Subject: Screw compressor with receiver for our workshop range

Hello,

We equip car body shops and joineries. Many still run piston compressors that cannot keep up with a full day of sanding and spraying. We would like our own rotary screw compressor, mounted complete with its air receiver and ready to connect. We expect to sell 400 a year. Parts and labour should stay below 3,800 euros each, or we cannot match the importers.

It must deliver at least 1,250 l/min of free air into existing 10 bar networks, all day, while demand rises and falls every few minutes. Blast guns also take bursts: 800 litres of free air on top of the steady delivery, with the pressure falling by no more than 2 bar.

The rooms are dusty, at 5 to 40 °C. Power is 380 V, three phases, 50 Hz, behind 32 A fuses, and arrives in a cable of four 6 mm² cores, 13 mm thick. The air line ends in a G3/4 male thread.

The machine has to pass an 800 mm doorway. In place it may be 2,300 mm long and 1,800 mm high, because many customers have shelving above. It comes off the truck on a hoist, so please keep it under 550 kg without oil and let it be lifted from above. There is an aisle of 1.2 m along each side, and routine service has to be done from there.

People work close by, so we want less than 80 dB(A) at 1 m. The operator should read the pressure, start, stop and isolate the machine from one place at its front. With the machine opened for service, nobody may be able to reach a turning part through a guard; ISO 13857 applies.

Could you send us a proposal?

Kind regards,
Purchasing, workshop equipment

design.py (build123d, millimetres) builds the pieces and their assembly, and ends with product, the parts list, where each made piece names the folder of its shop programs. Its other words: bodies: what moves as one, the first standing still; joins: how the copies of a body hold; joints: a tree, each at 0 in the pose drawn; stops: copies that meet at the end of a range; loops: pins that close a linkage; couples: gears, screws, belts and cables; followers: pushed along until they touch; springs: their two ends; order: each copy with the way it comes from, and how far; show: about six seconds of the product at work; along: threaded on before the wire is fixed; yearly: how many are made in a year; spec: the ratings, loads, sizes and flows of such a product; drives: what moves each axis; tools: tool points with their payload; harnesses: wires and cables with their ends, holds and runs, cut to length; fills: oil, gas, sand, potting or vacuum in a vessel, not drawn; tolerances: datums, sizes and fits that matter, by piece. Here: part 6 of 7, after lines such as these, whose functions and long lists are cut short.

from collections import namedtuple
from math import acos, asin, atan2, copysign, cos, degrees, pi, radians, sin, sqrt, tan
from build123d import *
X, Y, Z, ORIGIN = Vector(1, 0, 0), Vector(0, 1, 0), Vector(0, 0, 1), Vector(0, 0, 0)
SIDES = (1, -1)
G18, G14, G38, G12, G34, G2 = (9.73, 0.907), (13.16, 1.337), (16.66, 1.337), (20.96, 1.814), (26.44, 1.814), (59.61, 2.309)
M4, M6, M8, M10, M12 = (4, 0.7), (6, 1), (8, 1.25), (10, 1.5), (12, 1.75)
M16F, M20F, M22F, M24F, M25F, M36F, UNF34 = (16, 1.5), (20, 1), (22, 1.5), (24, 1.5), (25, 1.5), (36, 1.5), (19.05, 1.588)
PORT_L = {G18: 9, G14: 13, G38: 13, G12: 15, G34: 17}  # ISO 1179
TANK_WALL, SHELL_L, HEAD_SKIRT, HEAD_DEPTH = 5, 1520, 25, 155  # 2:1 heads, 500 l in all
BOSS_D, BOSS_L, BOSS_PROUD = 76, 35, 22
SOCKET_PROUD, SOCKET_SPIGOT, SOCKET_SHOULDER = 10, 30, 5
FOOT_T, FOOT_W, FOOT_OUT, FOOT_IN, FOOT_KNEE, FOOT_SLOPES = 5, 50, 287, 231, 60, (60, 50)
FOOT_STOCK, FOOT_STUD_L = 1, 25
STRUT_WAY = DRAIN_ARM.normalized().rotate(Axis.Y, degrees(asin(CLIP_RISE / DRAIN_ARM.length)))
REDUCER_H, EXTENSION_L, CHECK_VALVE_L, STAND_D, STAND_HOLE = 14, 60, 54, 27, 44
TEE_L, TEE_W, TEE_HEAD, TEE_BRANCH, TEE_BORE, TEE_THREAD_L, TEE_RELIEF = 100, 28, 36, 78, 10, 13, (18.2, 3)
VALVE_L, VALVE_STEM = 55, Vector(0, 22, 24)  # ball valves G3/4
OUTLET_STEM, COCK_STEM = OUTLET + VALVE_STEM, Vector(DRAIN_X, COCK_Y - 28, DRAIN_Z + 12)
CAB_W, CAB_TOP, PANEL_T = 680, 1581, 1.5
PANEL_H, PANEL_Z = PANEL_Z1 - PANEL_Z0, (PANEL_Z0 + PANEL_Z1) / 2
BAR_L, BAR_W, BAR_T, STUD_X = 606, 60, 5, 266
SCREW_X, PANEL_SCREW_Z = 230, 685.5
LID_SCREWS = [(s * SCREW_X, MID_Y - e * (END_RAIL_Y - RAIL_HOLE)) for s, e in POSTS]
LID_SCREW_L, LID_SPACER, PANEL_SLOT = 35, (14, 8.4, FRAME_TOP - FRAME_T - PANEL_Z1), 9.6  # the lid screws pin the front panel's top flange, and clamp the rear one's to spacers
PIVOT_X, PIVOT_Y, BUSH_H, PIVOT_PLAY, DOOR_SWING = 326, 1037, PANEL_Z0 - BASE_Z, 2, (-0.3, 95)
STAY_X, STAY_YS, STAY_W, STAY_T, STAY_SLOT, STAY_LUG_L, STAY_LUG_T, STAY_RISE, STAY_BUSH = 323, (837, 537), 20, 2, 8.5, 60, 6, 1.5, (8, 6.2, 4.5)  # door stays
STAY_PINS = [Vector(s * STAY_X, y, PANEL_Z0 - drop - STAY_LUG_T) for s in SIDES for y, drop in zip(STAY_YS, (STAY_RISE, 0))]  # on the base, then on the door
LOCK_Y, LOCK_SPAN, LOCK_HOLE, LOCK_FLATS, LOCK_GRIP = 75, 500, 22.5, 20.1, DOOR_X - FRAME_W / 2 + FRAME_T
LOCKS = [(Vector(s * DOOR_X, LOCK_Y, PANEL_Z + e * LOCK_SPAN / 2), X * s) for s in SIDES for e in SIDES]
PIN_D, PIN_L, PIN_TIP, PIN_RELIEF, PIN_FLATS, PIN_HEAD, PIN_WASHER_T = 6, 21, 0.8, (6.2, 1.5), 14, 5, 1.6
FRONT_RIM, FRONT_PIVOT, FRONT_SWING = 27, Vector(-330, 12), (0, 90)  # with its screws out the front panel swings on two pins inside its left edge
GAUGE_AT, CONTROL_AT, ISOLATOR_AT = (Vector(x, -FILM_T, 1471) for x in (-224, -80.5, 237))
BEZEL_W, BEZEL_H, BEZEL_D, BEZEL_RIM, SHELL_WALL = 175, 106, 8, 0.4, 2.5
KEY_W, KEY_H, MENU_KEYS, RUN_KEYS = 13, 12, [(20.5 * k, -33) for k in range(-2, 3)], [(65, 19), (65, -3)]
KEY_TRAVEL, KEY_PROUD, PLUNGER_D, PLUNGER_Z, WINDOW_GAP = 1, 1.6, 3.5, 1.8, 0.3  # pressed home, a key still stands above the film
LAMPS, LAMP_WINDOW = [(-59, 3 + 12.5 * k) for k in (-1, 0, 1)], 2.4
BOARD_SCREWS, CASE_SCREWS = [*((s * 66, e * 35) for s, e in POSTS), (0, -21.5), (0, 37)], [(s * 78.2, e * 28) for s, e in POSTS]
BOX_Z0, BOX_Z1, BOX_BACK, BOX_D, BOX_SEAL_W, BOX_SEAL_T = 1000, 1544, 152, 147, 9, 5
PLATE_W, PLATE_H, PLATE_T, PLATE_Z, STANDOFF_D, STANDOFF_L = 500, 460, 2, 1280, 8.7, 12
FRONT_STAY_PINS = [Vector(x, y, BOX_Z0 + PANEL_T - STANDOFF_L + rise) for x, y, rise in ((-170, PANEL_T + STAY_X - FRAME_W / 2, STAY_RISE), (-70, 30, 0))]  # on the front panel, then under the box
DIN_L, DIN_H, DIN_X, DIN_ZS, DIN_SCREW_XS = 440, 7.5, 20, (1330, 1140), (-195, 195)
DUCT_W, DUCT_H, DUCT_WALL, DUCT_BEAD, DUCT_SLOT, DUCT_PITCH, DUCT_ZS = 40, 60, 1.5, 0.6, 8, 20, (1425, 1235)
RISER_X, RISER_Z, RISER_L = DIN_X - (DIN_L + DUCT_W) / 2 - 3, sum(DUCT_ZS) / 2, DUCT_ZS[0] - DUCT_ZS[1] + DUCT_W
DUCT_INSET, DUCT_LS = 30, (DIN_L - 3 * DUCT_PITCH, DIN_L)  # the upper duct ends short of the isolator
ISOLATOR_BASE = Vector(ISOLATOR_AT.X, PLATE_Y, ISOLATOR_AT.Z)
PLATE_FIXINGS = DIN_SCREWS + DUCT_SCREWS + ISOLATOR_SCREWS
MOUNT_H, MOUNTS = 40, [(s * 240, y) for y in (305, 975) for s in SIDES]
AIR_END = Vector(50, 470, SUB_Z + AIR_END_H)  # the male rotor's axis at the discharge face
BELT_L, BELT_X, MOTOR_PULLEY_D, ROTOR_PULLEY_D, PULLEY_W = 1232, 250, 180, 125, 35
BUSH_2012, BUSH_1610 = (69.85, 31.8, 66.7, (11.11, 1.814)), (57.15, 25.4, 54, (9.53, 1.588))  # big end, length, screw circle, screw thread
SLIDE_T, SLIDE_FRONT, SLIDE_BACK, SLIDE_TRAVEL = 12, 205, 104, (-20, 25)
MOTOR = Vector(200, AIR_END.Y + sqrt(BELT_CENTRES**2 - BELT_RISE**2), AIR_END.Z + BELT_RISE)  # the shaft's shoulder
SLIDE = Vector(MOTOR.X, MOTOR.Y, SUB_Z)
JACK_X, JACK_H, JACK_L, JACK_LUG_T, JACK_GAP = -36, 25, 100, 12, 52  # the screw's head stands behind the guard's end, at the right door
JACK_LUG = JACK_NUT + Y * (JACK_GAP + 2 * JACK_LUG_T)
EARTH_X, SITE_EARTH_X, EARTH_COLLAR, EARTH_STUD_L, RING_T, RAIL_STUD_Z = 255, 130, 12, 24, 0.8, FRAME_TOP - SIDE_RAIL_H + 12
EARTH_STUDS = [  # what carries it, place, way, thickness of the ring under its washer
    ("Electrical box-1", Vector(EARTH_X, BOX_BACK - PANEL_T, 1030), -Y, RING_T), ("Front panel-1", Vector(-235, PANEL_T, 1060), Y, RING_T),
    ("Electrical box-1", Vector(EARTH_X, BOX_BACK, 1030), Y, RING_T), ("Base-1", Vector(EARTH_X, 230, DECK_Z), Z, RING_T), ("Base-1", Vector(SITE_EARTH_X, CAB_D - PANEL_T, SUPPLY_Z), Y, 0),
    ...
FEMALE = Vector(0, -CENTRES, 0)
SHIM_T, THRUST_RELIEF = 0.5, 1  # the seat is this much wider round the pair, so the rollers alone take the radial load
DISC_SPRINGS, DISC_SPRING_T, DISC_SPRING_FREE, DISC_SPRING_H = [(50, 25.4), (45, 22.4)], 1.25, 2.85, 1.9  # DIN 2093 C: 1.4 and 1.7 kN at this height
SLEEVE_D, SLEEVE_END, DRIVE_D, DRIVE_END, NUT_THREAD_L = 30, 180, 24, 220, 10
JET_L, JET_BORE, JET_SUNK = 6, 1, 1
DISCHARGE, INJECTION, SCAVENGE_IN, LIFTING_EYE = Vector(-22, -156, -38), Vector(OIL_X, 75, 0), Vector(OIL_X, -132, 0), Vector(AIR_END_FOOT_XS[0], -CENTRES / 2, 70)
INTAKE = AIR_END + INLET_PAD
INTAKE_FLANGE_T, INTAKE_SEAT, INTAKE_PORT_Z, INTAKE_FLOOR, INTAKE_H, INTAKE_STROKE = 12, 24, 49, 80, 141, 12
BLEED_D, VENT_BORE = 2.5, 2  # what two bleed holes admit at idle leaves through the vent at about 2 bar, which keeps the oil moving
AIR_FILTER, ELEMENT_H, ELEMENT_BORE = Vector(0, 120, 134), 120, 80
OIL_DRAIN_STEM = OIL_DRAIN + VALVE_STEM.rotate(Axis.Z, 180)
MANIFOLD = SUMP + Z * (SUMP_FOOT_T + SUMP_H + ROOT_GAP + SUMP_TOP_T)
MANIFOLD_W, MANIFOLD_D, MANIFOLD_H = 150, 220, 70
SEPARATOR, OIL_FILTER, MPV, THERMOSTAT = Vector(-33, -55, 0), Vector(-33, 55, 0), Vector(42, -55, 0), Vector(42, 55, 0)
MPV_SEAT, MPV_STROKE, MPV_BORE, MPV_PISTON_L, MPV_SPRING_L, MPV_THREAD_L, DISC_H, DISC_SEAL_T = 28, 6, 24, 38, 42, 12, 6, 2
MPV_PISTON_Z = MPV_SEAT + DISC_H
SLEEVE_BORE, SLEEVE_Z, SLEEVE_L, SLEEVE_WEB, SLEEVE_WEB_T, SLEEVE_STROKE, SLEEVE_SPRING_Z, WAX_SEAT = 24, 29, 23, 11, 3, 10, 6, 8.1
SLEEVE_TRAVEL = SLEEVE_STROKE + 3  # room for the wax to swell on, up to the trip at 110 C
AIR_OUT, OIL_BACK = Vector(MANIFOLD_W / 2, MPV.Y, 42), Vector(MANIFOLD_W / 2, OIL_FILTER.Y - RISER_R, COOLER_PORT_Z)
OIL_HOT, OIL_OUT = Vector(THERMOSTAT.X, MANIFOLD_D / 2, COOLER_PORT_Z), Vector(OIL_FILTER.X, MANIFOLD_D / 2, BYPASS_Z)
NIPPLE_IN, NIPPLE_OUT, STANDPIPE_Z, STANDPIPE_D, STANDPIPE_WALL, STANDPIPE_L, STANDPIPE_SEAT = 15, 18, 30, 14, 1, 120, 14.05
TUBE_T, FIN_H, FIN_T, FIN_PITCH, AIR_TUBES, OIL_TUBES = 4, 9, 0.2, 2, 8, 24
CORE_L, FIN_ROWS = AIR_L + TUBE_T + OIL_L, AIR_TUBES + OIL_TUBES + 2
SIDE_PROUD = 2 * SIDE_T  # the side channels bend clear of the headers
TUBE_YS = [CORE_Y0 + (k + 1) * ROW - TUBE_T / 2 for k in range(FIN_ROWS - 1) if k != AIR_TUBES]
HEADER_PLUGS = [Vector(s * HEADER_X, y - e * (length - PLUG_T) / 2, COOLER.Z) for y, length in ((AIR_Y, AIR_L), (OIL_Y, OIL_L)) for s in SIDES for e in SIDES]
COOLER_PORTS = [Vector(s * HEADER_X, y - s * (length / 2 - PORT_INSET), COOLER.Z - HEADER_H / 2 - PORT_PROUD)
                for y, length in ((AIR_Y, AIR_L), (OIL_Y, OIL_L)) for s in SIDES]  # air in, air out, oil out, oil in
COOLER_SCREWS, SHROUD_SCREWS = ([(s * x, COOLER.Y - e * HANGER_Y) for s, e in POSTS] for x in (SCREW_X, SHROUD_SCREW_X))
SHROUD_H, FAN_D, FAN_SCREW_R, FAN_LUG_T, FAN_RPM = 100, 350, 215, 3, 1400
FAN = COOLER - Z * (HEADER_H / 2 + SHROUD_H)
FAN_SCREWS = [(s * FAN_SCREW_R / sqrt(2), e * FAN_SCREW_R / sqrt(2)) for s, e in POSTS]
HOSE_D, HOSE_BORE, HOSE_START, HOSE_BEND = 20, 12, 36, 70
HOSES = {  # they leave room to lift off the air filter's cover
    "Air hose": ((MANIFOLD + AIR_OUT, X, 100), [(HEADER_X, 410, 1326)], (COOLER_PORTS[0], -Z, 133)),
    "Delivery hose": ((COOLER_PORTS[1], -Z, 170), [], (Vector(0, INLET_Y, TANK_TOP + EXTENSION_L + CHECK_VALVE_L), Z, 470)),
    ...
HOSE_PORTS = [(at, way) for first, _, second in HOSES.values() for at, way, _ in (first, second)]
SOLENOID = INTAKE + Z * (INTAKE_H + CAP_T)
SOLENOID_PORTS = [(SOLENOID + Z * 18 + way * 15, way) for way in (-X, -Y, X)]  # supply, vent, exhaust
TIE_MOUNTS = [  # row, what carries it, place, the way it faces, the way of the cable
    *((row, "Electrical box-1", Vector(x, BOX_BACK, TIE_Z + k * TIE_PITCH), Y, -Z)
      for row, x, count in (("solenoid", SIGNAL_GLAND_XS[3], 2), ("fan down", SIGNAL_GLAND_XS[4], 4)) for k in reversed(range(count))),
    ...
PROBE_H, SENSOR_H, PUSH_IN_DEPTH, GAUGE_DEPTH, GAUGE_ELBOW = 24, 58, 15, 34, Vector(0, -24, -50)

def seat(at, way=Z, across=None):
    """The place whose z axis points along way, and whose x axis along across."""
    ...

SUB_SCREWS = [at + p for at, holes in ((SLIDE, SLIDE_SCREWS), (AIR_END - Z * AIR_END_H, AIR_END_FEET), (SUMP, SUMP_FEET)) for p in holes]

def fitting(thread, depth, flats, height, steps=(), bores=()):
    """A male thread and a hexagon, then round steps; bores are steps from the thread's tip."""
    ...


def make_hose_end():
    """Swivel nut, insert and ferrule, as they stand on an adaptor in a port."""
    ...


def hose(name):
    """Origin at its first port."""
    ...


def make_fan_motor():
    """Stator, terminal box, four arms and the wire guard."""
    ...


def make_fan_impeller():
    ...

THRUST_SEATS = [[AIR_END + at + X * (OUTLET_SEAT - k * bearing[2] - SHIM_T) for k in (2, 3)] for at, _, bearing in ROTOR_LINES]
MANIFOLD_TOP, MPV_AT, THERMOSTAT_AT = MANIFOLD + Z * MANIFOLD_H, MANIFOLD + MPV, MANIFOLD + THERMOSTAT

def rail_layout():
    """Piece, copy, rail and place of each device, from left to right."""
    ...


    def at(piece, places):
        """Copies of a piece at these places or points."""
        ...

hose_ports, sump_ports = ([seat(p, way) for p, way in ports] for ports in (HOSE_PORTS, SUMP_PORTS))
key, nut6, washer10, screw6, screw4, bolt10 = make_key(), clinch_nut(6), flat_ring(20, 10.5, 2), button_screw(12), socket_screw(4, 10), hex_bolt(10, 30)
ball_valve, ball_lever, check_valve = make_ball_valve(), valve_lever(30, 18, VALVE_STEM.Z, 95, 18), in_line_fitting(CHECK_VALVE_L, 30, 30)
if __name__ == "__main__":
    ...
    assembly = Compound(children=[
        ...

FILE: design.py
        *at(screw6, [seat((x, y, FAN.Z + SHROUD_H - SIDE_PROUD - PANEL_T), -Z) for x, y in SHROUD_SCREWS]),  # Shroud screw
        Pos(FAN) * make_fan_motor(),  # Fan motor-1
        Pos(FAN) * make_fan_impeller(),  # Fan impeller-1
        *at(nut6, [FAN + (x, y, PANEL_T) for x, y in FAN_SCREWS]),  # Fan nut
        *at(screw6, [seat(FAN + (x, y, -FAN_LUG_T), -Z) for x, y in FAN_SCREWS]),  # Fan screw

        *at(fitting(G12, 13, 27, 9, [(G12[0], 23)], [(HOSE_BORE, 23)]), hose_ports),  # Hose adaptor
        *at(make_hose_end(), hose_ports),  # Hose end
        Pos(MANIFOLD + AIR_OUT) * hose("Air hose"),  # Air hose-1
        Pos(COOLER_PORTS[1]) * hose("Delivery hose"),  # Delivery hose-1
        Pos(MANIFOLD + OIL_HOT) * hose("Hot oil hose"),  # Hot oil hose-1
        Pos(MANIFOLD + OIL_BACK) * hose("Cool oil hose"),  # Cool oil hose-1
        seat(MANIFOLD + OIL_OUT, Y) * check_valve,  # Oil stop valve-1
        Pos(MANIFOLD + OIL_OUT + Y * CHECK_VALVE_L) * hose("Injection hose"),  # Injection hose-1
    ])


# The product

BLUE, BLACK, GREY, ZINC = "#186fd6 paint", "black paint", "dark grey paint", "zinc steel"
S235, DC01, P355, IRON = "mild steel S235", "steel DC01", "pressure vessel steel P355", "cast iron"
ALU, BRASS, NBR, FKM = "aluminium 6061-T6", "brass C360", "rubber NBR", "rubber FKM"


def made(material, finish, *names, **words):
    return {name: {"folder": name.lower().replace(" ", "_"), "material": material, "finish": finish, **words} for name in names}


def standard(size, *names, **words):
    return {name: {"bought": size, **words} for name in names}


def bought(name, what, material, finish, grams, *threads, **words):
    return {name: {"bought": what, "material": material, "finish": finish, "grams": grams, **({"threads": list(threads)} if threads else {}), **words}}


def male(size, start, end, at=ORIGIN, way=Z, outside=True):
    return {"male": outside, "d": size[0], "pitch": size[1], "from": Vector(at) + way * start, "to": Vector(at) + way * end}


def female(size, start, end, at=ORIGIN, way=Z):
    return male(size, start, end, at, way, False)


def copies(name, numbers):
    """The first so many copies of a piece, or those with these numbers."""
    return [f"{name}-{k}" for k in (range(1, numbers + 1) if isinstance(numbers, int) else numbers)]


def stud_on(host):
    """The number of the first earth stud on this copy."""
    return 1 + [stud[0] for stud in EARTH_STUDS].index(host)


def earth_point(k):
    return [f"Earth {piece}-{k}" for piece in ("stud", "washer", "nut")]


def joined(how, host, *names):
    return [[name, host, how] for name in names]


def paired(how, names, hosts):
    return [[name, host, how] for name, host in zip(names, hosts)]


def put(names, *moves, **words):
    """A step of the order; moves lead from the piece's place outward."""
    way = {"path": list(moves)} if len(moves) > 1 else {"from": moves[0].normalized(), "travel": moves[0].length} if moves else {}
    return {"put": [names] if isinstance(names, str) else names, **way, **words}


def unit(name, steps, *moves, **words):
    """A group that is built aside, and the step that fits it."""
    return [{"group": name, "steps": steps}, put("@" + name, *moves, **words)]


def hinge(name, on, at, axis, span=None, **words):
    return {"name": name, "type": "hinge", "on": on, "moves": name, "at": at, "axis": axis, **({"range": span} if span else {}), **words}


def slide(name, on, at, axis, span, **words):
    return {**hinge(name, on, at, axis, span, **words), "type": "slide"}


def unscrews(name, on, at, axis, turns):
    """An M6 screw that is taken out."""
    return {**hinge(name, on, at, axis, [0, 360 * turns], pitch=M6[1], comes_out=True), "type": "screw"}


def stop(joint, at, *between):
    return {"joint": joint, "at": at, "between": between}


MOTOR_UNIT = "induction motor IEC 132M B34 with flange 160, 11 kW, 2 poles, 2930 rpm, 380 V in delta, 22 A, six leads, fan cowl with slots of 7 at most at both ends"
FAN_UNIT = "axial fan 350 with external-rotor motor, guard with slots of 6 at most and thermal contact, 380 V 180 W, 1400 rpm"
GAUGE_UNIT = "panel pressure gauge 63, 0 to 16 bar, G1/8 at the back"
HANDLE_UNIT = "padlockable door-coupling rotary handle 66 x 66, red on yellow, for a 22 hole; it holds the door shut when on"
ISOLATOR_UNIT = "base-mounted switch-disconnector with shaft, 3 poles, 400 V 40 A, clamps for 2 x 6 mm2"
LOCK_UNIT, WAX_UNIT, DISPLAY_UNIT = "quarter-turn lock M22, square 7", "wax thermostat element 71 C, stroke 10", "graphic LCD module 128 x 64, 5 V, backlit"
OUTLET_UNIT, COCK_UNIT = "ball valve G3/4 male-female, PN25", "mini ball valve DN8, PN16, with compression end 12"
OIL_DRAIN_UNIT, VALVE_THREADS = OUTLET_UNIT + ", for oil to 150 C", (male(G34, 0, -14, way=Y), female(G34, VALVE_L, 40, way=Y))
KEY_UNIT, SIGHT_UNIT = f"long-travel tactile switch 6 x 6 x 5 with return dome, travel {KEY_TRAVEL}, 12 V 50 mA", "oil sight glass G3/4, 16 bar"
HOSE_UNIT = "textile-braid hose assembly DN12, bend radius 70, 150 C, 40 bar, with G1/2 swivel nuts"
CHECK_THREADS = male(G12, 0, -13), female(G12, CHECK_VALVE_L, CHECK_VALVE_L - PORT_L[G12])
BEARINGS = {"Male roller": ("cylindrical roller bearing NU205, 25 x 52 x 15", 140), "Female roller": ("cylindrical roller bearing NU204, 20 x 47 x 14", 110),
            "Male thrust": ("angular-contact ball bearing 7205 B, 25 x 52 x 15, matched for pairs without play", 130),
            "Female thrust": ("angular-contact ball bearing 7204 B, 20 x 47 x 14, matched for pairs without play", 110)}
DOORS = [("right door", 1, 1), ("left door", 2, -1)]  # joint, copy, side
KEYS = [("start key", "Start key-1"), ("stop key", "Stop key-1"), *((f"menu key {k}", f"Menu key-{k}") for k in range(1, len(MENU_KEYS) + 1))]  # joint, cap
TUBES, INSERTS = copies("Cooler tube", len(TUBE_YS)), copies("Tube insert", len(TUBE_YS))
DUCTS, DUCT_COVERS = ["Upper duct-1", "Duct-1", "Riser duct-1"], ["Upper duct cover-1", "Duct cover-1", "Riser cover-1"]
PLATE_NUTS = copies("Plate nut", len(PLATE_FIXINGS))
HEADERS = [*copies("Air header", 2), *copies("Oil header", 2)]
CORE_WALLS = [*TUBES[:AIR_TUBES], "Cooler divider-1", *TUBES[AIR_TUBES:], "Cooler side-2"]
CORE_STACK = ["Cooler side-1", *(name for pair in zip(copies("Cooler fin", FIN_ROWS), CORE_WALLS) for name in pair)]
FRONT_PANEL = [
    *(f"{name}-1" for name in ("Front panel", "Fascia", "Label", "Warning label", "Lining", "Box seal", "Gauge case", "Gauge dial", "Gauge window", "Gauge clamp", "Gauge elbow", "Isolator plate",
                               "Isolator nut", "Bezel", "Face film", "Controller cover", "Controller board", "Display frame", "Display glass")),
    *(copy for name, count in (("Panel eye", 2), ("Pivot bush", (5, 6)), ("Gauge screw", 2), ("Key switch", len(KEYS)), ("Lamp", len(LAMPS)),
                               ("Board screw", len(BOARD_SCREWS)), ("Controller screw", len(CASE_SCREWS))) for copy in copies(name, count)),
    *earth_point(stud_on("Front panel-1")), *(f"Tie mount-{k}" for k, (_, host, *_) in enumerate(TIE_MOUNTS, 1) if host == "Front panel-1"),
    *(f"Stay {piece}-5" for piece in ("lug", "bush", "washer", "screw")),
]
FRONT_SCREWS = [  # joint, copy, place, way out, turns until it is free
    *((f"panel screw {k}", f"Panel screw-{k}", (s * SCREW_X, 0, PANEL_SCREW_Z), -Y, 13) for k, s in enumerate(SIDES, 1)),
    *((f"lid screw {k}", f"Lid screw-{k}", (x, y, CAB_TOP), Z, LID_SCREW_L + 1) for k, (x, y) in enumerate(LID_SCREWS[:2], 1)),
]

PIECES = {
    **made(P355, BLUE, "Shell", "Head"),
    **made(S235, BLUE, "Head boss", threads=[female(G2, 0, -BOSS_L)]),
    **made(S235, BLUE, "Tank socket", threads=[female(G12, 0, -SOCKET_PROUD - TANK_WALL)]),
    **made(S235, BLUE, "Foot web", "Saddle", "Base", "Base bar", "Post", "Post foot", "Side rail", "Cross rail"),
    **made(S235, BLUE, "Foot", threads=[female(M12, 0, FOOT_T)]),
    **made(S235, BLUE, "Hinge lug", threads=[female(M8, -BAR_T / 2, BAR_T / 2)]),
    **made("free-cutting steel 11SMnPb30", ZINC, "Hinge pin", threads=[male(M8, -PIN_WASHER_T, -PIN_WASHER_T - BAR_T)]),
    **made(DC01, BLUE, "Data plate", "Front panel", "Rear panel", "Mat holder", "Lid", "Door", "Electrical box"),
    **made("galvanised steel DX51D", ZINC, "Mounting plate", "Fan shroud"),
    **made(S235, ZINC, "Drain pipe", "Discharge pipe"),
    **made("foam", "dark grey foam", "Door foam", "Lining", "Filter mat"),
    **made("PET", "#4e4b56 plastic", "Fascia"),
    **made("PET", "white plastic", "Label"),
    **made("ABS V0", "#1b1a20 plastic", "Bezel", "Controller cover"),
    **made("ABS", "#c4c4ca plastic", "Menu key", folder="key"),
    **made("ABS", "#6fb596 plastic", "Start key", folder="key"),
    **made("ABS", "#f0566a plastic", "Stop key", folder="key"),
    **made("FR4", "green plastic", "Controller board"),
    **made(S235, BLACK, "Subframe", "Motor slide", "Tension lug"),
    **made(S235, BLACK, "Slide lug", threads=[female(M12, 0, JACK_LUG_T, way=Y)]),
    **made(IRON, "blackened steel", "Motor pulley", "Rotor pulley"),
    **made(IRON, GREY, "Rotor housing", "Seal cover", "Outlet cover"),
    **made(IRON, GREY, "Discharge flange", threads=[female(G34, 0, PORT_L[G34], DISCHARGE, Y)]),
    **made("steel C45", "steel", "Male rotor", threads=[male(M25F, SHIM_T - 1, SHIM_T - NUT_THREAD_L, THRUST_SEATS[0][1] - AIR_END, X)]),
    **made("steel C45", "steel", "Female rotor", threads=[male(M20F, SHIM_T - 1, SHIM_T - NUT_THREAD_L, THRUST_SEATS[1][1] - AIR_END - FEMALE, X)]),
    **made(FKM, "black rubber", "Cover gasket", "Poppet seal", "Check seal"),
    **made("aluminium A356", "aluminium", "Intake body"),
    **made(ALU, "aluminium", "Intake piston", "Intake cap", "Intake poppet"),
    **made("stainless steel 303", "stainless steel", "Poppet stem"),
    **made("spring steel", "steel", "Intake spring", "Valve spring", "Thermostat spring"),
    **made(P355, GREY, "Sump foot", "Sump shell", "Sump top"),
    **made(S235, GREY, "Sump inlet", "Sump socket"),
    **made(S235, "steel", "Sump baffle", "Dip tube"),
    **made(ALU, "aluminium", "Manifold", threads=[female(M36F, MANIFOLD_H, MANIFOLD_H - MPV_THREAD_L - 2, MPV)]),
    **made(BRASS, "brass", "Valve cap", threads=[male(M36F, -2.6, -MPV_THREAD_L)]),
    **made(BRASS, "brass", "Valve piston", "Check disc", "Thermostat sleeve", "Standpipe"),
    **made("aluminium 3003 brazing sheet", "aluminium", "Cooler fin", "Cooler side", "Cooler divider"),
    **made("aluminium 3003-H14", "aluminium", "Cooler tube"),
    **made("aluminium 6063-T6", "aluminium", "Air header", "Oil header", "Cooler port"),  # T6 as bought; they are sized for the 120 MPa that brazing and ageing leave
    **made(P355, "steel", "Backing ring"),
    **made("foam", "dark grey foam", "Exhaust baffle"),
    **made(S235, BLUE, "Deck rib"),
    **made("galvanised steel DX51D", ZINC, "Guard case"),
    **made(DC01, BLACK, "Guard cover"),
    **made(FKM, "black rubber", "Bleed flap"),
    **made("PET", "white plastic", "Warning label"),
    **made(BRASS, "brass", "Gauge tee", threads=[male(G12, -TEE_RELIEF[1], -TEE_THREAD_L)]),
    **made("aluminium 3003 brazing sheet", "aluminium", "Header plug", "Tube insert"),
    **made(S235, BLUE, "Stay lug", threads=[female(M6, 0, STAY_LUG_T)]),
    **made("stainless steel 304", "stainless steel", "Door stay", "Front stay"),
    **made(S235, BLUE, "Front lug", threads=[female(M8, -BAR_T, 0)]),
    **made(S235, BLUE, "Panel eye", "Supply conduit", "Drain strut"),
    **made("PET", "#1b1a20 plastic", "Face film", flexible=True),
    **made("steel C45", "steel", "Male thrust ring", "Female thrust ring"),
    **made(S235, ZINC, "Backing strip"),

    **standard(f"ISO4026 M12x{FOOT_STUD_L}", "Foot stud", finish=ZINC),
    **standard("ISO7089 M12", "Foot washer"),
    **standard("ISO4032 M12", "Foot nut", "Tension locknut"),
    **standard(f"ISO4017 M12x{JACK_L}", "Tension screw"),
    **standard("ISO7089 M10", "Base washer", "Post washer", "Mount washer", "Slide washer", "Motor washer", "Air end washer", "Sump washer"),
    **standard("ISO7089 M8", "Hinge washer"),
    **standard("ISO7040 M10", "Base nut"),
    **standard("ISO4017 M10x30", "Slide screw"),
    **standard("ISO4017 M10x30 with thread lock", "Motor screw", "Air end screw"),
    **standard("ISO4017 M10x40 with thread lock", "Sump screw"),
    **standard("ISO4017 M10x16 with thread lock", "Mount screw"),
    **standard("ISO4017 M10x20 with thread lock", "Post screw"),
    **standard("ISO4762 M8x80", "Manifold screw"),
    **standard("ISO4762 M8x30", "Flange screw"),
    **standard("ISO4762 M8x25", "Intake screw"),
    **standard("ISO4762 M6x25", "Cover screw", "Intake cap screw"),
    **standard("ISO7380 M6x12 with thread lock", "Panel screw", "Box screw", "Plate screw", "Shroud screw", "Fan screw", "Guard screw", finish=ZINC),
    **standard(f"ISO7380 M6x{LID_SCREW_L} with thread lock", "Lid screw", finish=ZINC),
    **standard("ISO4017 M6x12 with thread lock", "Cam screw", "Stay screw"),
    **standard("ISO4017 M6x16 with thread lock", "Cooler screw"),
    **standard("ISO4017 M6x10 with thread lock", "Drain clip screw"),
    **standard("ISO4762 M4x10 with thread lock", "Gauge screw", "DIN rail screw", "Duct screw"),
    **standard("ISO4762 M4x30 with thread lock", "Switch screw", "Isolator screw"),
    **standard("TAPPING 2.9x6.5", "Board screw"),
    **standard("TAPPING 2.9x9.5", "Controller screw"),
    **standard("CLINCH M6", "Panel nut", "Top nut", "Rail nut", "Post nut", "Shroud nut", "Fan nut", "Guard nut"),
    **standard("CLINCH M4", "Switch nut", "Plate nut"),
    **standard(f"STANDOFF M6x{STANDOFF_L}", "Standoff"),
    **standard("ISO7089 M6", "Earth washer"),
    **standard("ISO4032 M6", "Earth nut"),
    **standard("ISO7040 M6", "Stem nut"),
    **standard("DIN315 M6", "Wing nut"),
    **standard("ISO2338 6x16", "Dowel"),
    **standard("ORING 62x3", "Intake O-ring", material=FKM),
    **standard("ORING 36x2.5", "Intake piston O-ring", material=FKM),
    **standard("ORING 44x2.5", "Intake cap O-ring", material=FKM),
    **standard("ORING 20x2.5", "Manifold O-ring", "Valve piston O-ring", material=FKM),
    **standard("ORING 33x2", "Valve cap O-ring", material=FKM),

    **bought("Base stud", "weldable stud M10 x 28, grade 4.8", "steel", ZINC, 17, male(M10, -BAR_T, -28)),
    **bought("Deck weld nut", "weld nut DIN 929 M10", "steel", BLUE, 10, female(M10, 0, 8)),
    **bought("Subframe weld nut", "weld nut DIN 929 M10", "steel", BLACK, 10, female(M10, 0, 8)),
    **bought("Head plug", "collar plug G2 with captive seal", "steel", "chrome", 620, male(G2, 0, -20)),
    **bought("Outlet reducer", "reducer G2 to G3/4 with captive seal", "steel", ZINC, 620, male(G2, 0, -20), female(G34, REDUCER_H, -4)),
    **bought("Outlet valve", OUTLET_UNIT, "brass", "nickel", 230, *VALVE_THREADS),
    **bought("Outlet lever", OUTLET_UNIT, "steel", "red paint", 90),
    **bought("Oil drain valve", OIL_DRAIN_UNIT, "brass", "nickel", 230, *VALVE_THREADS),
    **bought("Oil drain lever", OIL_DRAIN_UNIT, "steel", "red paint", 90),
    **bought("Drain elbow", "adjustable compression elbow G1/2 to tube 12", "brass", "nickel", 80, male(G12, 0, 12)),
    **bought("Drain cock", COCK_UNIT, "brass", "chrome", 75),
    **bought("Drain lever", COCK_UNIT, "brass", "chrome", 15),
    **bought("Drain clip", "rubber-lined pipe clip DIN 3016, 12 x 15", "steel", ZINC, 9),
    **bought("Receiver safety valve", "safety valve G1/2, 11 bar", "brass", "brass", 150, male(G12, 0, -13)),
    **bought("Sump safety valve", "safety valve G1/2, 14 bar", "brass", "brass", 150, male(G12, 0, -13)),
    **bought("Check valve", "in-line check valve G1/2 male-female, PN25", "brass", "brass", 200, *CHECK_THREADS),
    **bought("Oil stop valve", "in-line check valve G1/2 male-female, PN25, opens at 0.5 bar, FKM", "brass", "brass", 200, *CHECK_THREADS),  # with the intake poppet shut the air end stands at sump pressure, and no oil passes
    **bought("Inlet extension", f"extension G1/2 male-female, {EXTENSION_L} long, PN25", "brass", "brass", 200, male(G12, 0, -13), female(G12, EXTENSION_L, EXTENSION_L - 15)),
    **bought("Pressure sensor", "pressure transmitter G1/4, 0 to 16 bar, 8 to 30 V, 4 to 20 mA", "stainless steel", "stainless steel", 80, male(G14, 0, -11)),
    **bought("Temperature probe", "temperature probe Pt1000, G1/4", "brass", "brass", 45, male(G14, 0, -12)),
    **bought("Pivot bush", "nylon flanged bush 6 x 8, flange 14 x 7", "PA6", "black plastic", 1),
    **bought("Lid spacer", "weldable steel spacer 8.4 x 14 x 22.5", "steel", BLUE, 17),
    **bought("Box shim", "shim washer 6.4 x 18 x 1.5", "stainless steel", "stainless steel", 3),
    **bought("Stay bush", "steel spacer 6.2 x 8 x 4.5", "steel", ZINC, 0.7),
    **bought("Stay washer", "large washer ISO 7093, 6.4 x 18 x 1.6", "stainless steel", "stainless steel", 3),
    **bought("Lock housing", LOCK_UNIT, "zinc", "chrome", 35, male(M22F, 0, -20)),
    **bought("Lock insert", LOCK_UNIT, "zinc", "chrome", 25, female(M6, -LOCK_GRIP - 2.8, 11 - LOCK_GRIP)),
    **bought("Lock nut", "thin nut M22 x 1.5", "steel", ZINC, 10, female(M22F, 0, 5)),
    **bought("Lock cam", "straight cam 40 for quarter-turn locks", "steel", ZINC, 20),
    **bought("Door switch", "coded magnetic safety interlock switch, two contacts, 24 V 3 A, on within 12 mm", "PBT-GF30", "red plastic", 55),
    **bought("Door magnet", "coded magnet 26 x 40 for a safety switch", "PBT-GF30", "red plastic", 50),
    **bought("Gauge case", GAUGE_UNIT, "stainless steel", "chrome", 120, male(G18, -GAUGE_DEPTH, -GAUGE_DEPTH - 7), *(female(M4, -28, -17, Y * s * 20) for s in SIDES)),
    **bought("Gauge dial", GAUGE_UNIT, "aluminium", "white paint", 6),
    **bought("Gauge pointer", GAUGE_UNIT, "aluminium", BLACK, 0.3),
    **bought("Gauge window", GAUGE_UNIT, "acrylic", "clear", 6),
    **bought("Gauge clamp", "panel bracket for gauges 63", "steel", ZINC, 45),
    **bought("Gauge elbow", "swivel push-in elbow G1/8 female for tube 6, 16 bar", "brass", "nickel", 20, female(G18, -GAUGE_DEPTH, -GAUGE_DEPTH - 8)),
    **bought("Isolator plate", HANDLE_UNIT, "PA6", "#f5b52a plastic", 35, male(M22F, 0, -14)),
    **bought("Isolator knob", HANDLE_UNIT, "PA6", "#e01c2c plastic", 35),
    **bought("Isolator nut", "thin nut M22 x 1.5", "steel", ZINC, 10, female(M22F, 0, 5)),
    **bought("Isolator switch", ISOLATOR_UNIT, "PA6", "light grey plastic", 200),
    **bought("Isolator shaft", ISOLATOR_UNIT, "steel", ZINC, 35),
    **bought("Display frame", DISPLAY_UNIT, "PC", "white plastic", 30),
    **bought("Display glass", DISPLAY_UNIT, "glass", "#4a8c32 plastic", 12),
    **bought("Key switch", KEY_UNIT, "PA6", "black plastic", 0.25),
    **bought("Key plunger", KEY_UNIT, "PA6", "black plastic", 0.05),
    **bought("Lamp", "LED 3 mm on a 4 mm spacer, 2 V 10 mA", "acrylic", "light grey plastic", 0.2),
    **bought("Box seal", f"self-adhesive NBR foam tape {BOX_SEAL_W} x {BOX_SEAL_T}, 2.2 m", "NBR foam", "dark grey foam", 14),
    **bought("DIN rail", f"DIN rail 35 x 7.5 x {DIN_L}", "steel", ZINC, 150),
    **{name: {"bought": f"{what} {DUCT_W} x {DUCT_H}, {length} long", "material": "PVC", "finish": "grey plastic", "grams": length * per_mm}
       for length, names in ((DUCT_LS[0], ("Upper duct", "Upper duct cover")), (DUCT_LS[1], ("Duct", "Duct cover")), (RISER_L, ("Riser duct", "Riser cover")))
       for name, what, per_mm in zip(names, ("slotted wiring duct", "snap-on cover for wiring duct"), (0.25, 0.1))},
    **bought("Earth stud", "weld-on earthing boss with an M6 stud", "steel", ZINC, 17, male(M6, EARTH_COLLAR, EARTH_STUD_L)),
    **bought("Contactor", "contactor 18 A AC-3 400 V, clamps for 2 x 4 mm2, coil 24 V AC with varistor", "PA6", "light grey plastic", 350),
    **bought("Overload relay", "thermal overload relay 10 to 14 A, rail mounted", "PA6", "dark grey plastic", 220),
    **bought("Fan contactor", "mini contactor 6 A AC-3 400 V, coil 24 V AC with varistor", "PA6", "light grey plastic", 180),
    **bought("Fan breaker", "motor circuit breaker 400 V, 0.4 to 0.63 A", "PA6", "dark grey plastic", 260),
    **bought("Phase monitor", "phase sequence and failure relay 380 V", "PA6", "light grey plastic", 100),
    **bought("Safety relay", "two-channel safety relay 24 V AC, force-guided contacts 6 A, making 30 A", "PA6", "yellow plastic", 160),
    **bought("Fuse holder", "fuse holder 10 x 38, 3 poles, with fuses 1 A, 1 A and 4 A", "PA6", "white plastic", 180),
    **bought("Transformer", "control transformer 380/24 V, 100 VA, rail mounted, with a link from 0 V to earth", "PA6", "dark grey plastic", 2000),
    **bought("Terminal", "terminal block 2.5 mm2, 24 A", "PA6", "grey plastic", 8),
    **bought("Power terminal", "terminal block 10 mm2, 57 A", "PA6", "grey plastic", 17),
    **bought("Earth terminal", "earth terminal block 10 mm2", "PA6", "#8fbf2f plastic", 28),
    **bought("End clamp", "screw end clamp for DIN rail 35", "PA6", "grey plastic", 10),
    **bought("Supply cover", "snap-on warning cover for three terminal blocks 10 mm2, released with a screwdriver", "PA6", "yellow plastic", 4),
    **bought("Isolator shroud", "snap-on terminal shroud for the switch-disconnector, released with a screwdriver", "PC", "clear", 7),
    **bought("Power gland", "cable gland M25 x 1.5", "PA6", "black plastic", 18, male(M25F, 0, -10)),
    **bought("Power gland nut", "gland locknut M25 x 1.5", "PA6", "black plastic", 3, female(M25F, 0, 5)),
    **bought("Gland weld nut", "weldable steel gland locknut M25 x 1.5", "steel", BLUE, 15, female(M25F, 0, 5)),
    **bought("Signal gland", "cable gland M16 x 1.5", "PA6", "black plastic", 7, male(M16F, 0, -8)),
    **bought("Signal gland nut", "gland locknut M16 x 1.5", "PA6", "black plastic", 1.5, female(M16F, 0, 5)),
    **bought("Tie mount", "self-adhesive cable tie mount 25 x 25", "PA6", "black plastic", 2),
    **bought("Grommet", "rubber end grommet 13 for conduit 25", NBR, "black rubber", 5),
    **bought("Pipe grommet", "rubber grommet 27 x 44 x 3", NBR, "black rubber", 10),
    **bought("Vibration mount", "rubber-metal vibration mount 50 x 40, M10 male-female, 55 Shore A", "rubber NR", "black rubber", 150, male(M10, 0, -20), female(M10, MOUNT_H, MOUNT_H - 11)),
    **bought("Motor case", MOTOR_UNIT, IRON, "#5d7486 paint", 61000),
    **bought("Motor shaft", MOTOR_UNIT, "steel", "steel", 15000),
    **bought("Motor key", "parallel key DIN 6885 A 10 x 8 x 70", "steel", "steel", 42),
    **bought("Rotor key", "parallel key DIN 6885 A 8 x 7 x 32", "steel", "steel", 13),
    **bought("Motor bush", "taper bush 2012, bore 38", IRON, "steel", 570),
    **bought("Rotor bush", "taper bush 1610, bore 24", IRON, "steel", 360),
    **bought("Motor bush screw", "grub screw 7/16 x 7/8 BSW", "steel", "blackened steel", 14, male(BUSH_2012[3], 0, -2 * BUSH_2012[3][0])),
    **bought("Rotor bush screw", "grub screw 3/8 x 3/4 BSW", "steel", "blackened steel", 9, male(BUSH_1610[3], 0, -2 * BUSH_1610[3][0])),
    **bought("Belt", f"V-belt XPA {BELT_L}", "rubber CR", "black rubber", 135),
    **{f"{name} {ring}": {"bought": what, "material": "bearing steel 100Cr6", "finish": "steel", "grams": grams * share}
       for name, (what, grams) in BEARINGS.items() for ring, share in (("inner", 0.3), ("outer", 0.7))},
    **bought("Male shim", "shim ring DIN 988 42 x 52 x 0.5", "steel", "steel", 3),
    **bought("Female shim", "shim ring DIN 988 37 x 47 x 0.5", "steel", "steel", 2.5),
    **bought("Male spacer", "ground shim ring 25 x 33 x 0.5, sold in steps of 0.01", "steel", "steel", 1.4),
    **bought("Female spacer", "ground shim ring 20 x 28 x 0.5, sold in steps of 0.01", "steel", "steel", 1.2),
    **bought("Male locknut", "self-locking shaft nut KM5, M25 x 1.5", "steel", "steel", 28, female(M25F, 0, 7)),
    **bought("Female locknut", "self-locking shaft nut KM4, M20 x 1", "steel", "steel", 19, female(M20F, 0, 6)),
    **{f"{rotor} disc spring": {"bought": f"disc spring DIN 2093 C {outside} x {bore} x {DISC_SPRING_T}, free height {DISC_SPRING_FREE}", "material": "spring steel", "finish": "blackened steel", "grams": grams}
       for rotor, (outside, bore), grams in zip(("Male", "Female"), DISC_SPRINGS, (14, 12))},
    **bought("Shaft sleeve", "hardened and ground inner ring 25 x 30 x 30", "bearing steel 100Cr6", "steel", 50),
    **bought("Protection ring", "axial dust seal RB 30 x 47 x 4.5", "steel", ZINC, 8),
    **bought("Lip seal", "pressure shaft seal 30 x 42 x 7, FKM", FKM, "brown rubber", 10),
    **bought("Circlip", "circlip DIN 471 20 x 1.2", "spring steel", "blackened steel", 1.3, flexible=True),
    **bought("Oil jet", "screw-in orifice M6 x 6, bore 1, thread lock", "brass", "brass", 1, male(M6, 0, JET_L)),
    **bought("Eye bolt", "lifting eye bolt DIN 580 M8", "steel", ZINC, 50, male(M8, 0, -13)),
    **bought("Stem bush", "PTFE-lined wrapped bush 10 x 12 x 12, ISO 3547", "bronze", "bronze", 3),
    **bought("Poppet bush", "PTFE-lined wrapped bush 10 x 12 x 20, ISO 3547", "bronze", "bronze", 5),
    **bought("Flange O-ring", "O-ring 142 x 2.5, FKM", FKM, "black rubber", 4),
    **bought("Solenoid valve", "4/2 load and blow-down solenoid valve G1/8, direct acting, 16 bar, 24 V AC 8 W", "brass", "black plastic", 220,
             male(G18, 0, -8), *(female(G18, 0, -8, at - SOLENOID, way) for at, way in SOLENOID_PORTS)),
    **bought("Silencer", "sintered bronze silencer G1/8", "bronze", "bronze", 7, male(G18, 0, -6)),
    **bought("Stem washer", "large washer ISO 7093, 6.4 x 18 x 1.6", "stainless steel", "stainless steel", 3),
    **bought("Check washer", "large washer ISO 7093, 6.4 x 18 x 1.6", "stainless steel", "stainless steel", 3),
    **bought("Check nut", "all-metal locknut DIN 980 M6", "stainless steel", "stainless steel", 2.5, female(M6, 0, 6)),
    **bought("Intake elbow", "rubber elbow 50, 90 degrees", NBR, "black rubber", 150),
    **bought("Hose clamp", "worm-drive hose clip 50 to 70", "stainless steel", "stainless steel", 25),
    **bought("Air filter base", "air filter base 150, spigot 50, with M6 stud", "PA6-GF30", "black plastic", 150, male(M6, ELEMENT_H, ELEMENT_H + 20)),
    **bought("Air filter element", "pleated paper air filter element 128 x 80 x 120, 2 m3/min", "card", "#e8c468 plastic", 220),
    **bought("Air filter cover", "air filter cover 150 with snorkel", "PP", "black plastic", 190),
    **bought("Oil plug", "hexagon plug G3/4 with captive FKM seal", "steel", ZINC, 120, male(G34, 0, -14)),
    **bought("Cooler vent plug", "hexagon plug G1/8 with captive FKM seal", "steel", ZINC, 12, male(G18, 0, -8)),
    **bought("Sight glass", SIGHT_UNIT, "brass", "brass", 55, male(G34, 0, -10)),
    **bought("Sight glass window", SIGHT_UNIT, "glass", "clear", 4),
    **bought("Pipe coupling", "cutting-ring stud coupling 22 L, G3/4", "steel", ZINC, 200, male(G34, 0, -15)),
    **bought("Air gallery plug", "socket plug G3/8, sealant coated", "steel", ZINC, 14, male(G38, 0, -10)),
    **bought("Bypass plug", "socket plug G1/4, sealant coated", "steel", ZINC, 9, male(G14, 0, -10)),
    **bought("Separator nipple", "spin-on nipple M24 x 1.5 x 33", "steel", ZINC, 45, male(M24F, 0, -NIPPLE_IN), male(M24F, 1, NIPPLE_OUT)),
    **bought("Oil filter nipple", "spin-on nipple 3/4-16 UNF x 33", "steel", ZINC, 40, male(UNF34, 0, -NIPPLE_IN), male(UNF34, 1, NIPPLE_OUT)),
    **bought("Separator", "spin-on air-oil separator 93 x 212, M24 x 1.5, 2 m3/min, 20 bar", "steel", "white paint", 950, female(M24F, 2, 16)),
    **bought("Oil filter", "spin-on oil filter 93 x 142, 3/4-16 UNF, 14 bar", "steel", "white paint", 550, female(UNF34, 2, 16)),
    **bought("Wax element", WAX_UNIT, "brass", "brass", 11),
    **bought("Wax element pin", WAX_UNIT, "stainless steel", "stainless steel", 1),
    **bought("Push-in fitting", "push-in fitting G1/8 for tube 6, 16 bar", "brass", "nickel", 12, male(G18, 0, -6)),
    **bought("Tube coupling", "compression fitting G1/8 for tube 6, with support sleeve, 150 C, 40 bar", "brass", "nickel", 16, male(G18, 0, -6)),
    **bought("Vent orifice", f"compression fitting G1/8 for tube 6 with a fixed orifice of {VENT_BORE}, 150 C, 40 bar", "brass", "nickel", 17, male(G18, 0, -6)),
    **bought("Scavenge check", "non-return compression fitting G1/8 for tube 6, free toward the thread, FKM, 150 C, 40 bar", "brass", "nickel", 28, male(G18, 0, -6)),
    **bought("Fan motor", FAN_UNIT, "steel", BLACK, 3400),
    **bought("Fan impeller", FAN_UNIT, "steel", BLACK, 1600),
    **bought("Hose adaptor", "adaptor G1/2 with captive seal to G1/2 cone", "steel", ZINC, 75, male(G12, 0, -13), male(G12, 9, 23)),
    **bought("Hose end", HOSE_UNIT, "steel", ZINC, 100, female(G12, 11, 23)),
    **{name: {"bought": HOSE_UNIT, "material": "rubber HNBR", "finish": "black rubber", "grams": 200} for name in HOSES},
}

BODIES = {
    "frame": [],
    "tension screw": ["Tension screw-1", *copies("Tension locknut", 2)],
    "motor slide": ["Motor slide-1", "Slide lug-1", "Motor case-1", *copies("Motor washer", 4), *copies("Motor screw", 4)],
    "motor": ["Motor shaft-1", "Motor key-1", "Motor bush-1", "Motor pulley-1", *copies("Motor bush screw", 2)],
    "male rotor": ["Male rotor-1", "Rotor key-1", "Rotor bush-1", "Rotor pulley-1", *copies("Rotor bush screw", 2), "Shaft sleeve-1", "Protection ring-1",
                   *copies("Male roller inner", 2), *copies("Male thrust inner", 2), "Male spacer-1", "Male locknut-1"],
    "female rotor": ["Female rotor-1", *copies("Female roller inner", 2), *copies("Female thrust inner", 2), "Female spacer-1", "Female locknut-1", "Circlip-1"],
    "fan": ["Fan impeller-1"],
    "intake valve": ["Intake piston-1", "Intake piston O-ring-1", "Poppet stem-1", "Stem washer-1", *copies("Stem nut", 2)],
    "intake poppet": ["Intake poppet-1", "Poppet bush-1", "Poppet seal-1", "Bleed flap-1"],
    "minimum pressure valve": ["Valve piston-1", "Valve piston O-ring-1"],
    "check disc": ["Check disc-1", "Check seal-1", "Check washer-1", "Check nut-1"],
    "thermostat": ["Thermostat sleeve-1", "Wax element-1"],
    "front panel": FRONT_PANEL,
    "front stay": ["Front stay-1"],
    **{name: [screw] for name, screw, *_ in FRONT_SCREWS},
    "isolator": ["Isolator knob-1"],
    "isolator shaft": ["Isolator shaft-1"],
    "gauge": ["Gauge pointer-1"],
    **{name: [cap] for name, cap in KEYS},
    **{f"{name} switch": [f"Key plunger-{k}"] for k, (name, _) in enumerate(KEYS, 1)},
    "outlet valve": ["Outlet lever-1"],
    "drain cock": ["Drain lever-1"],
    "oil drain": ["Oil drain lever-1"],
    **{door: [f"{piece}-{k}" for piece in ("Door", "Door foam", "Door magnet")] + earth_point(stud_on(f"Door-{k}"))
       + [name for piece in ("Pivot bush", "Lock housing", "Lock nut") for name in copies(piece, (2 * k - 1, 2 * k))]
       + [f"Stay {piece}-{2 * k}" for piece in ("lug", "bush", "washer", "screw")] for door, k, _ in DOORS},
    **{f"{door} stay": [f"Door stay-{k}"] for door, k, _ in DOORS},
    **{f"lock {k}": [f"Lock insert-{k}", f"Lock cam-{k}", f"Cam screw-{k}"] for k in range(1, 5)},
}

JOINS = [
    # Arc welds; the base studs are plug-welded in their bars, and the mat holders, weld nuts and earth studs are resistance welded.
    *joined("weld", "Shell-1", *copies("Head", 2), *copies("Backing ring", 2), *copies("Tank socket", 4), *copies("Foot", 4), *copies("Foot web", 4), *copies("Saddle", 2), "Drain strut-1"),
    *paired("weld", [*copies("Head boss", 2), "Data plate-1", *copies("Foot web", 4)], [*copies("Head", (1, 2, 1)), *copies("Foot", 4)]),
    *joined("weld", "Base-1", *copies("Base bar", 2), *copies("Deck rib", 2), *copies("Deck weld nut", 8), "Gland weld nut-1"),
    *joined("weld", "Supply conduit-1", "Base-1", *copies("Deck rib", 2)),
    *paired("weld", copies("Base stud", 4), copies("Base bar", (1, 1, 2, 2))),
    *paired("weld", copies("Hinge lug", 4), ["Post-3", "Base bar-2", "Post-4", "Base bar-2"]),
    *paired("weld", copies("Stay lug", 5), ["Base-1", "Door-1", "Base-1", "Door-2", "Front panel-1"]),
    *joined("weld", "Post-2", *copies("Front lug", 2)),
    *joined("weld", "Front panel-1", *copies("Panel eye", 2)),
    *joined("weld", "Cross rail-2", *copies("Lid spacer", 2)),
    *paired("weld", copies("Post", 4) * 3, copies("Post foot", 4) + copies("Side rail", (1, 2, 1, 2)) + copies("Cross rail", (1, 1, 2, 2))),
    *paired("weld", copies("Cross rail", (3, 3, 4, 4)), copies("Side rail", 2) * 2),
    *joined("weld", "Rear panel-1", *copies("Mat holder", 3)),
    *paired("weld", copies("Earth stud", len(EARTH_STUDS)), [host for host, *_ in EARTH_STUDS]),
    *joined("weld", "Subframe-1", "Tension lug-1", *copies("Subframe weld nut", len(SUB_SCREWS))),
    *joined("weld", "Motor slide-1", "Slide lug-1"),
    *joined("weld", "Sump shell-1", "Sump foot-1", "Sump top-1", "Sump baffle-1", "Sump inlet-1", *copies("Sump socket", 3)),
    *joined("weld", "Sump top-1", "Dip tube-1"),
    # The core is brazed in one heat, with filler paste where neither side is clad, and aged afterwards.
    *paired("braze", INSERTS + CORE_STACK[1:], TUBES + CORE_STACK),
    *(join for k in (1, 2) for join in joined("braze", f"Air header-{k}", "Cooler side-1", *CORE_WALLS[:AIR_TUBES + 1], f"Cooler port-{k}")
      + joined("braze", f"Oil header-{k}", *CORE_WALLS[AIR_TUBES:], f"Cooler port-{k + 2}")),
    *paired("braze", copies("Header plug", len(HEADER_PLUGS)), [name for name in HEADERS for _ in SIDES]),
    # Clinch nuts, bushes, dowels, seals and outer rings are drawn at the size of their seats; their interference is in their makers' tolerances
    *paired("press", copies("Rail nut", 6), copies("Cross rail", (3, 3, 4, 4, 1, 1))),
    *paired("press", copies("Top nut", 2) + copies("Pivot bush", (5, 6)), [*["Rear panel-1"] * 2, *copies("Panel eye", 2)]),
    *(join for piece, host in (("Post nut", "Post"), ("Shroud nut", "Cooler side"), ("Pivot bush", "Door")) for join in paired("press", copies(piece, 4), copies(host, (1, 1, 2, 2)))),
    *joined("press", "Base-1", *copies("Panel nut", 4)),
    *joined("press", "Mounting plate-1", *PLATE_NUTS),
    *joined("press", "Fan shroud-1", *copies("Fan nut", 4)),
    *joined("press", "Guard case-1", *copies("Guard nut", 2)),
    *joined("press", "Electrical box-1", *copies("Standoff", 5), *copies("Switch nut", 4)),
    *joined("press", "Male rotor-1", *copies("Male roller inner", 2), *copies("Male thrust inner", 2)),
    *joined("press", "Female rotor-1", *copies("Female roller inner", 2), *copies("Female thrust inner", 2)),
    *joined("press", "Rotor housing-1", "Male roller outer-1", "Female roller outer-1", *copies("Dowel", 2)),
    *joined("press", "Discharge flange-1", "Male roller outer-2", "Female roller outer-2"),
    *paired("press", ["Lip seal-1", "Protection ring-1", "Stem bush-1", "Poppet bush-1", "Grommet-1"], ["Seal cover-1", "Shaft sleeve-1", "Intake body-1", "Intake poppet-1", "Supply conduit-1"]),
    *joined("rests", "Thermostat sleeve-1", "Wax element-1"),  # the spring presses the sleeve against the element's collar
    *joined("rests", "Mat holder-2", "Filter mat-1"),
    *paired("glue", ["Standpipe-1", "Shaft sleeve-1"], ["Manifold-1", "Male rotor-1"]),  # anaerobic retaining compound
    *paired("glue", copies("Tie mount", len(TIE_MOUNTS)), [host for _, host, *_ in TIE_MOUNTS]),
    *joined("glue", "Lid-1", *copies("Exhaust baffle", 2)),
    *joined("glue", "Front panel-1", "Fascia-1", "Label-1", "Warning label-1", "Box seal-1"),
    *paired("glue", [*copies("Lining", 3), "Face film-1"], ["Front panel-1", "Rear panel-1", "Lid-1", "Bezel-1"]),
    *paired("glue", copies("Door foam", 2) + copies("Door magnet", 2), copies("Door", 2) * 2),
    *joined("glue", "Display frame-1", "Face film-1"),
    *joined("solder", "Controller board-1", "Display frame-1", *copies("Key switch", len(KEYS)), *copies("Lamp", 3)),
    *([copy, f"DIN rail-{rail}", "clamp" if name == "End clamp" else "snap"] for name, copy, rail, _ in rail_layout()),
    *paired("snap", [*DUCT_COVERS, "Supply cover-1", "Isolator shroud-1"], [*DUCTS, "Power terminal-2", "Isolator switch-1"]),
    *joined("press", "Motor bush-1", "Motor shaft-1", "Motor pulley-1"),  # no press fit: the grub screws wedge each bush between shaft and hub
    *joined("press", "Rotor bush-1", "Male rotor-1", "Rotor pulley-1"),
    *paired("press", ["Motor key-1", "Rotor key-1"], ["Motor shaft-1", "Male rotor-1"]),
    *joined("press", "Intake elbow-1", "Intake body-1", "Air filter base-1"),  # pushed on by hand, and held by the two clips
    *joined("clamp", "Intake elbow-1", *copies("Hose clamp", 2)),
    *joined("clamp", "Drain pipe-1", "Drain clip-1"),
    *joined("crimp", "Gauge case-1", "Gauge window-1"),
    *joined("crimp", "Drain pipe-1", "Drain elbow-1", "Drain cock-1"),  # both pipes are held by cutting rings under union nuts
    *joined("crimp", "Discharge pipe-1", *copies("Pipe coupling", 2)),
    *paired("crimp", copies("Hose end", len(HOSE_PORTS)), [f"{name}-1" for name in HOSES for _ in SIDES]),
]

JOINTS = [
    hinge("tension screw", "frame", JACK_LUG, Y, [-v / M12[1] * 360 for v in SLIDE_TRAVEL[::-1]]),
    slide("motor slide", "frame", SLIDE, Y, SLIDE_TRAVEL),  # it moves only while its three screws are slack, and the belts go slack or taut with it
    hinge("motor", "motor slide", MOTOR, -X),
    hinge("male rotor", "frame", AIR_END, -X),
    hinge("female rotor", "frame", AIR_END + FEMALE, -X),
    hinge("fan", "frame", FAN, Z),
    slide("intake valve", "frame", INTAKE + Z * INTAKE_FLOOR, -Z, [0, INTAKE_STROKE], holds_by="load"),
    slide("intake poppet", "intake valve", INTAKE + Z * INTAKE_SEAT, Z, [0, INTAKE_STROKE], holds_by="load", after={"intake valve": INTAKE_STROKE}),
    slide("minimum pressure valve", "frame", MPV_AT + Z * MPV_PISTON_Z, Z, [0, MPV_STROKE], holds_by="load"),
    # The disc's stem runs in the piston, which it lifts; it falls back alone when the flow turns
    slide("check disc", "frame", MPV_AT + Z * MPV_PISTON_Z, Z, [0, MPV_STROKE], holds_by="load", after={"minimum pressure valve": MPV_STROKE}),
    slide("thermostat", "frame", THERMOSTAT_AT + Z * SLEEVE_Z, -Z, [0, SLEEVE_TRAVEL], holds_by="load"),
    hinge("front panel", "frame", FRONT_PIVOT + Z * PANEL_Z, -Z, FRONT_SWING, holds_by="hand", after={name: 360 * turns for name, *_, turns in FRONT_SCREWS}),
    *(unscrews(name, "frame", *where) for name, _, *where in FRONT_SCREWS),
    hinge("front stay", "front panel", FRONT_STAY_PINS[0], Z),
    hinge("isolator", "front panel", ISOLATOR_AT, Y, [0, 90], holds_by=["Isolator knob-1", "Isolator plate-1"]),
    hinge("isolator shaft", "frame", ISOLATOR_BASE, Y, [0, 90], holds_by=["Isolator shaft-1", "Isolator switch-1"]),
    hinge("gauge", "front panel", GAUGE_AT, Y, [0, 270], holds_by="load"),
    # A key holds no setting: the dome in its switch pushes it back
    *(slide(joint, "front panel", CONTROL_AT + (x, -BEZEL_D, z), Y, [0, KEY_TRAVEL], holds_by=[f"Key plunger-{k}", f"Key switch-{k}"])
      for k, ((name, _), (x, z)) in enumerate(zip(KEYS, RUN_KEYS + MENU_KEYS), 1) for joint in (name, f"{name} switch")),
    hinge("outlet valve", "frame", OUTLET_STEM, Z, [0, 90], holds_by=["Outlet lever-1", "Outlet valve-1"]),
    hinge("drain cock", "frame", COCK_STEM, Z, [0, 90], holds_by=["Drain lever-1", "Drain cock-1"]),
    hinge("oil drain", "frame", OIL_DRAIN_STEM, Z, [0, 90], holds_by=["Oil drain lever-1", "Oil drain valve-1"]),
    *(hinge(door, "frame", (s * PIVOT_X, PIVOT_Y, PANEL_Z), Z * s, DOOR_SWING, holds_by="hand", after={f"lock {n}": 90 for n in (2 * k - 1, 2 * k)}) for door, k, s in DOORS),
    *(hinge(f"{door} stay", "frame", STAY_PINS[2 * k - 2], Z * s) for door, k, s in DOORS),
    *(hinge(f"lock {k}", DOORS[k > 2][0], p, way, [0, 90], holds_by=[f"Lock insert-{k}", f"Lock housing-{k}"]) for k, (p, way) in enumerate(LOCKS, 1)),
]

STOPS = [
    *(stop("motor slide", end, "Motor slide-1", "Slide screw-1") for end in SLIDE_TRAVEL),
    stop("intake valve", 0, "Poppet seal-1", "Intake body-1"),
    stop("intake valve", INTAKE_STROKE, "Intake piston-1", "Intake body-1"),
    stop("intake poppet", 0, "Intake poppet-1", "Stem washer-1"),
    stop("intake poppet", INTAKE_STROKE, "Poppet seal-1", "Intake body-1"),
    stop("minimum pressure valve", 0, "Valve piston-1", "Check disc-1"),
    stop("minimum pressure valve", MPV_STROKE, "Valve piston-1", "Valve cap-1"),
    stop("check disc", 0, "Check seal-1", "Manifold-1"),
    stop("check disc", MPV_STROKE, "Check disc-1", "Valve piston-1"),
    stop("thermostat", 0, "Wax element-1", "Oil plug-3"),
    stop("thermostat", SLEEVE_TRAVEL, "Thermostat sleeve-1", "Manifold-1"),
    *(stop(name, 0, cap, "Bezel-1") for name, cap in KEYS),
    *(stop(name, KEY_TRAVEL, cap, f"Key plunger-{k}") for k, (name, cap) in enumerate(KEYS, 1)),
    *(stop(door, DOOR_SWING[0], f"Door-{k}", f"Post-{k}") for door, k, _ in DOORS),
    *(stop(door, DOOR_SWING[1], f"Stay bush-{2 * k}", f"Door stay-{k}") for door, k, _ in DOORS),
    stop("front panel", FRONT_SWING[0], "Front panel-1", "Post-1"),
    stop("front panel", FRONT_SWING[1], "Front stay-1", "Stay bush-6"),
]


def both(name, way, count=1):
    """Two steps: the first count copies come from this way, the next from the opposite one."""
    return [put(copies(name, range(1 + k * count, 1 + (k + 1) * count)), way * s) for k, s in enumerate(SIDES)]


def screwed(name, numbers=4):
    return [put(copies(f"{name} washer", numbers), Z * 15), put(copies(f"{name} screw", numbers), Z * 45)]


def earthed(*hosts):
    return [put(name, way * 30) for k, (host, _, way, _) in enumerate(EARTH_STUDS, 1) if host in hosts for name in earth_point(k)]


def stuck(*rows, travel=10):
    return [put(f"Tie mount-{k}", face * travel) for k, (row, _, _, face, _) in enumerate(TIE_MOUNTS, 1) if row in rows]


def bearing_step(name, k, way):
    return put([f"{name} inner-{k}", f"{name} outer-{k}"], way * 100)


def header_steps(k, name):
    return unit(f"header {k + 1}", [put(name), *(put(f"Header plug-{2 * k + n}", Y * -e * 20) for n, e in enumerate(SIDES, 1))], X * SIDES[k % 2] * 60)


RECEIVER_STEPS = [
    put("Shell-1"), put(copies("Tank socket", 3), Z * 30), put("Tank socket-4", -Z * 25),
    *both("Backing ring", -Y * 40), *both("Head", -Y * 100), *both("Head boss", -Y * 60), put("Data plate-1", -Y * 60),
    *(put(copies("Foot", (k, k + 2)), X * s * 150) for k, s in enumerate(SIDES, 1)), put(copies("Foot web", 4), -Y * 60), put(copies("Saddle", 2), Z * 300), put("Drain strut-1", X * 60),
    put("Head plug-1", -Y * 50), put("Outlet reducer-1", Y * 50), put(["Outlet valve-1", "Outlet lever-1"], Y * 50),
    put("Drain elbow-1", -Z * 20), put("Drain pipe-1", X * 40), put("Drain clip-1", -Y * 70), put("Drain clip screw-1", STRUT_WAY.cross(Y) * 20), put(["Drain cock-1", "Drain lever-1"], -Y * 40),
    put("Receiver safety valve-1", Z * 40), put(copies("Foot stud", 4), -Z * 40), *(put(copies(piece, 4), Z * 23, -Y * 60) for piece in ("Foot washer", "Foot nut")),
]
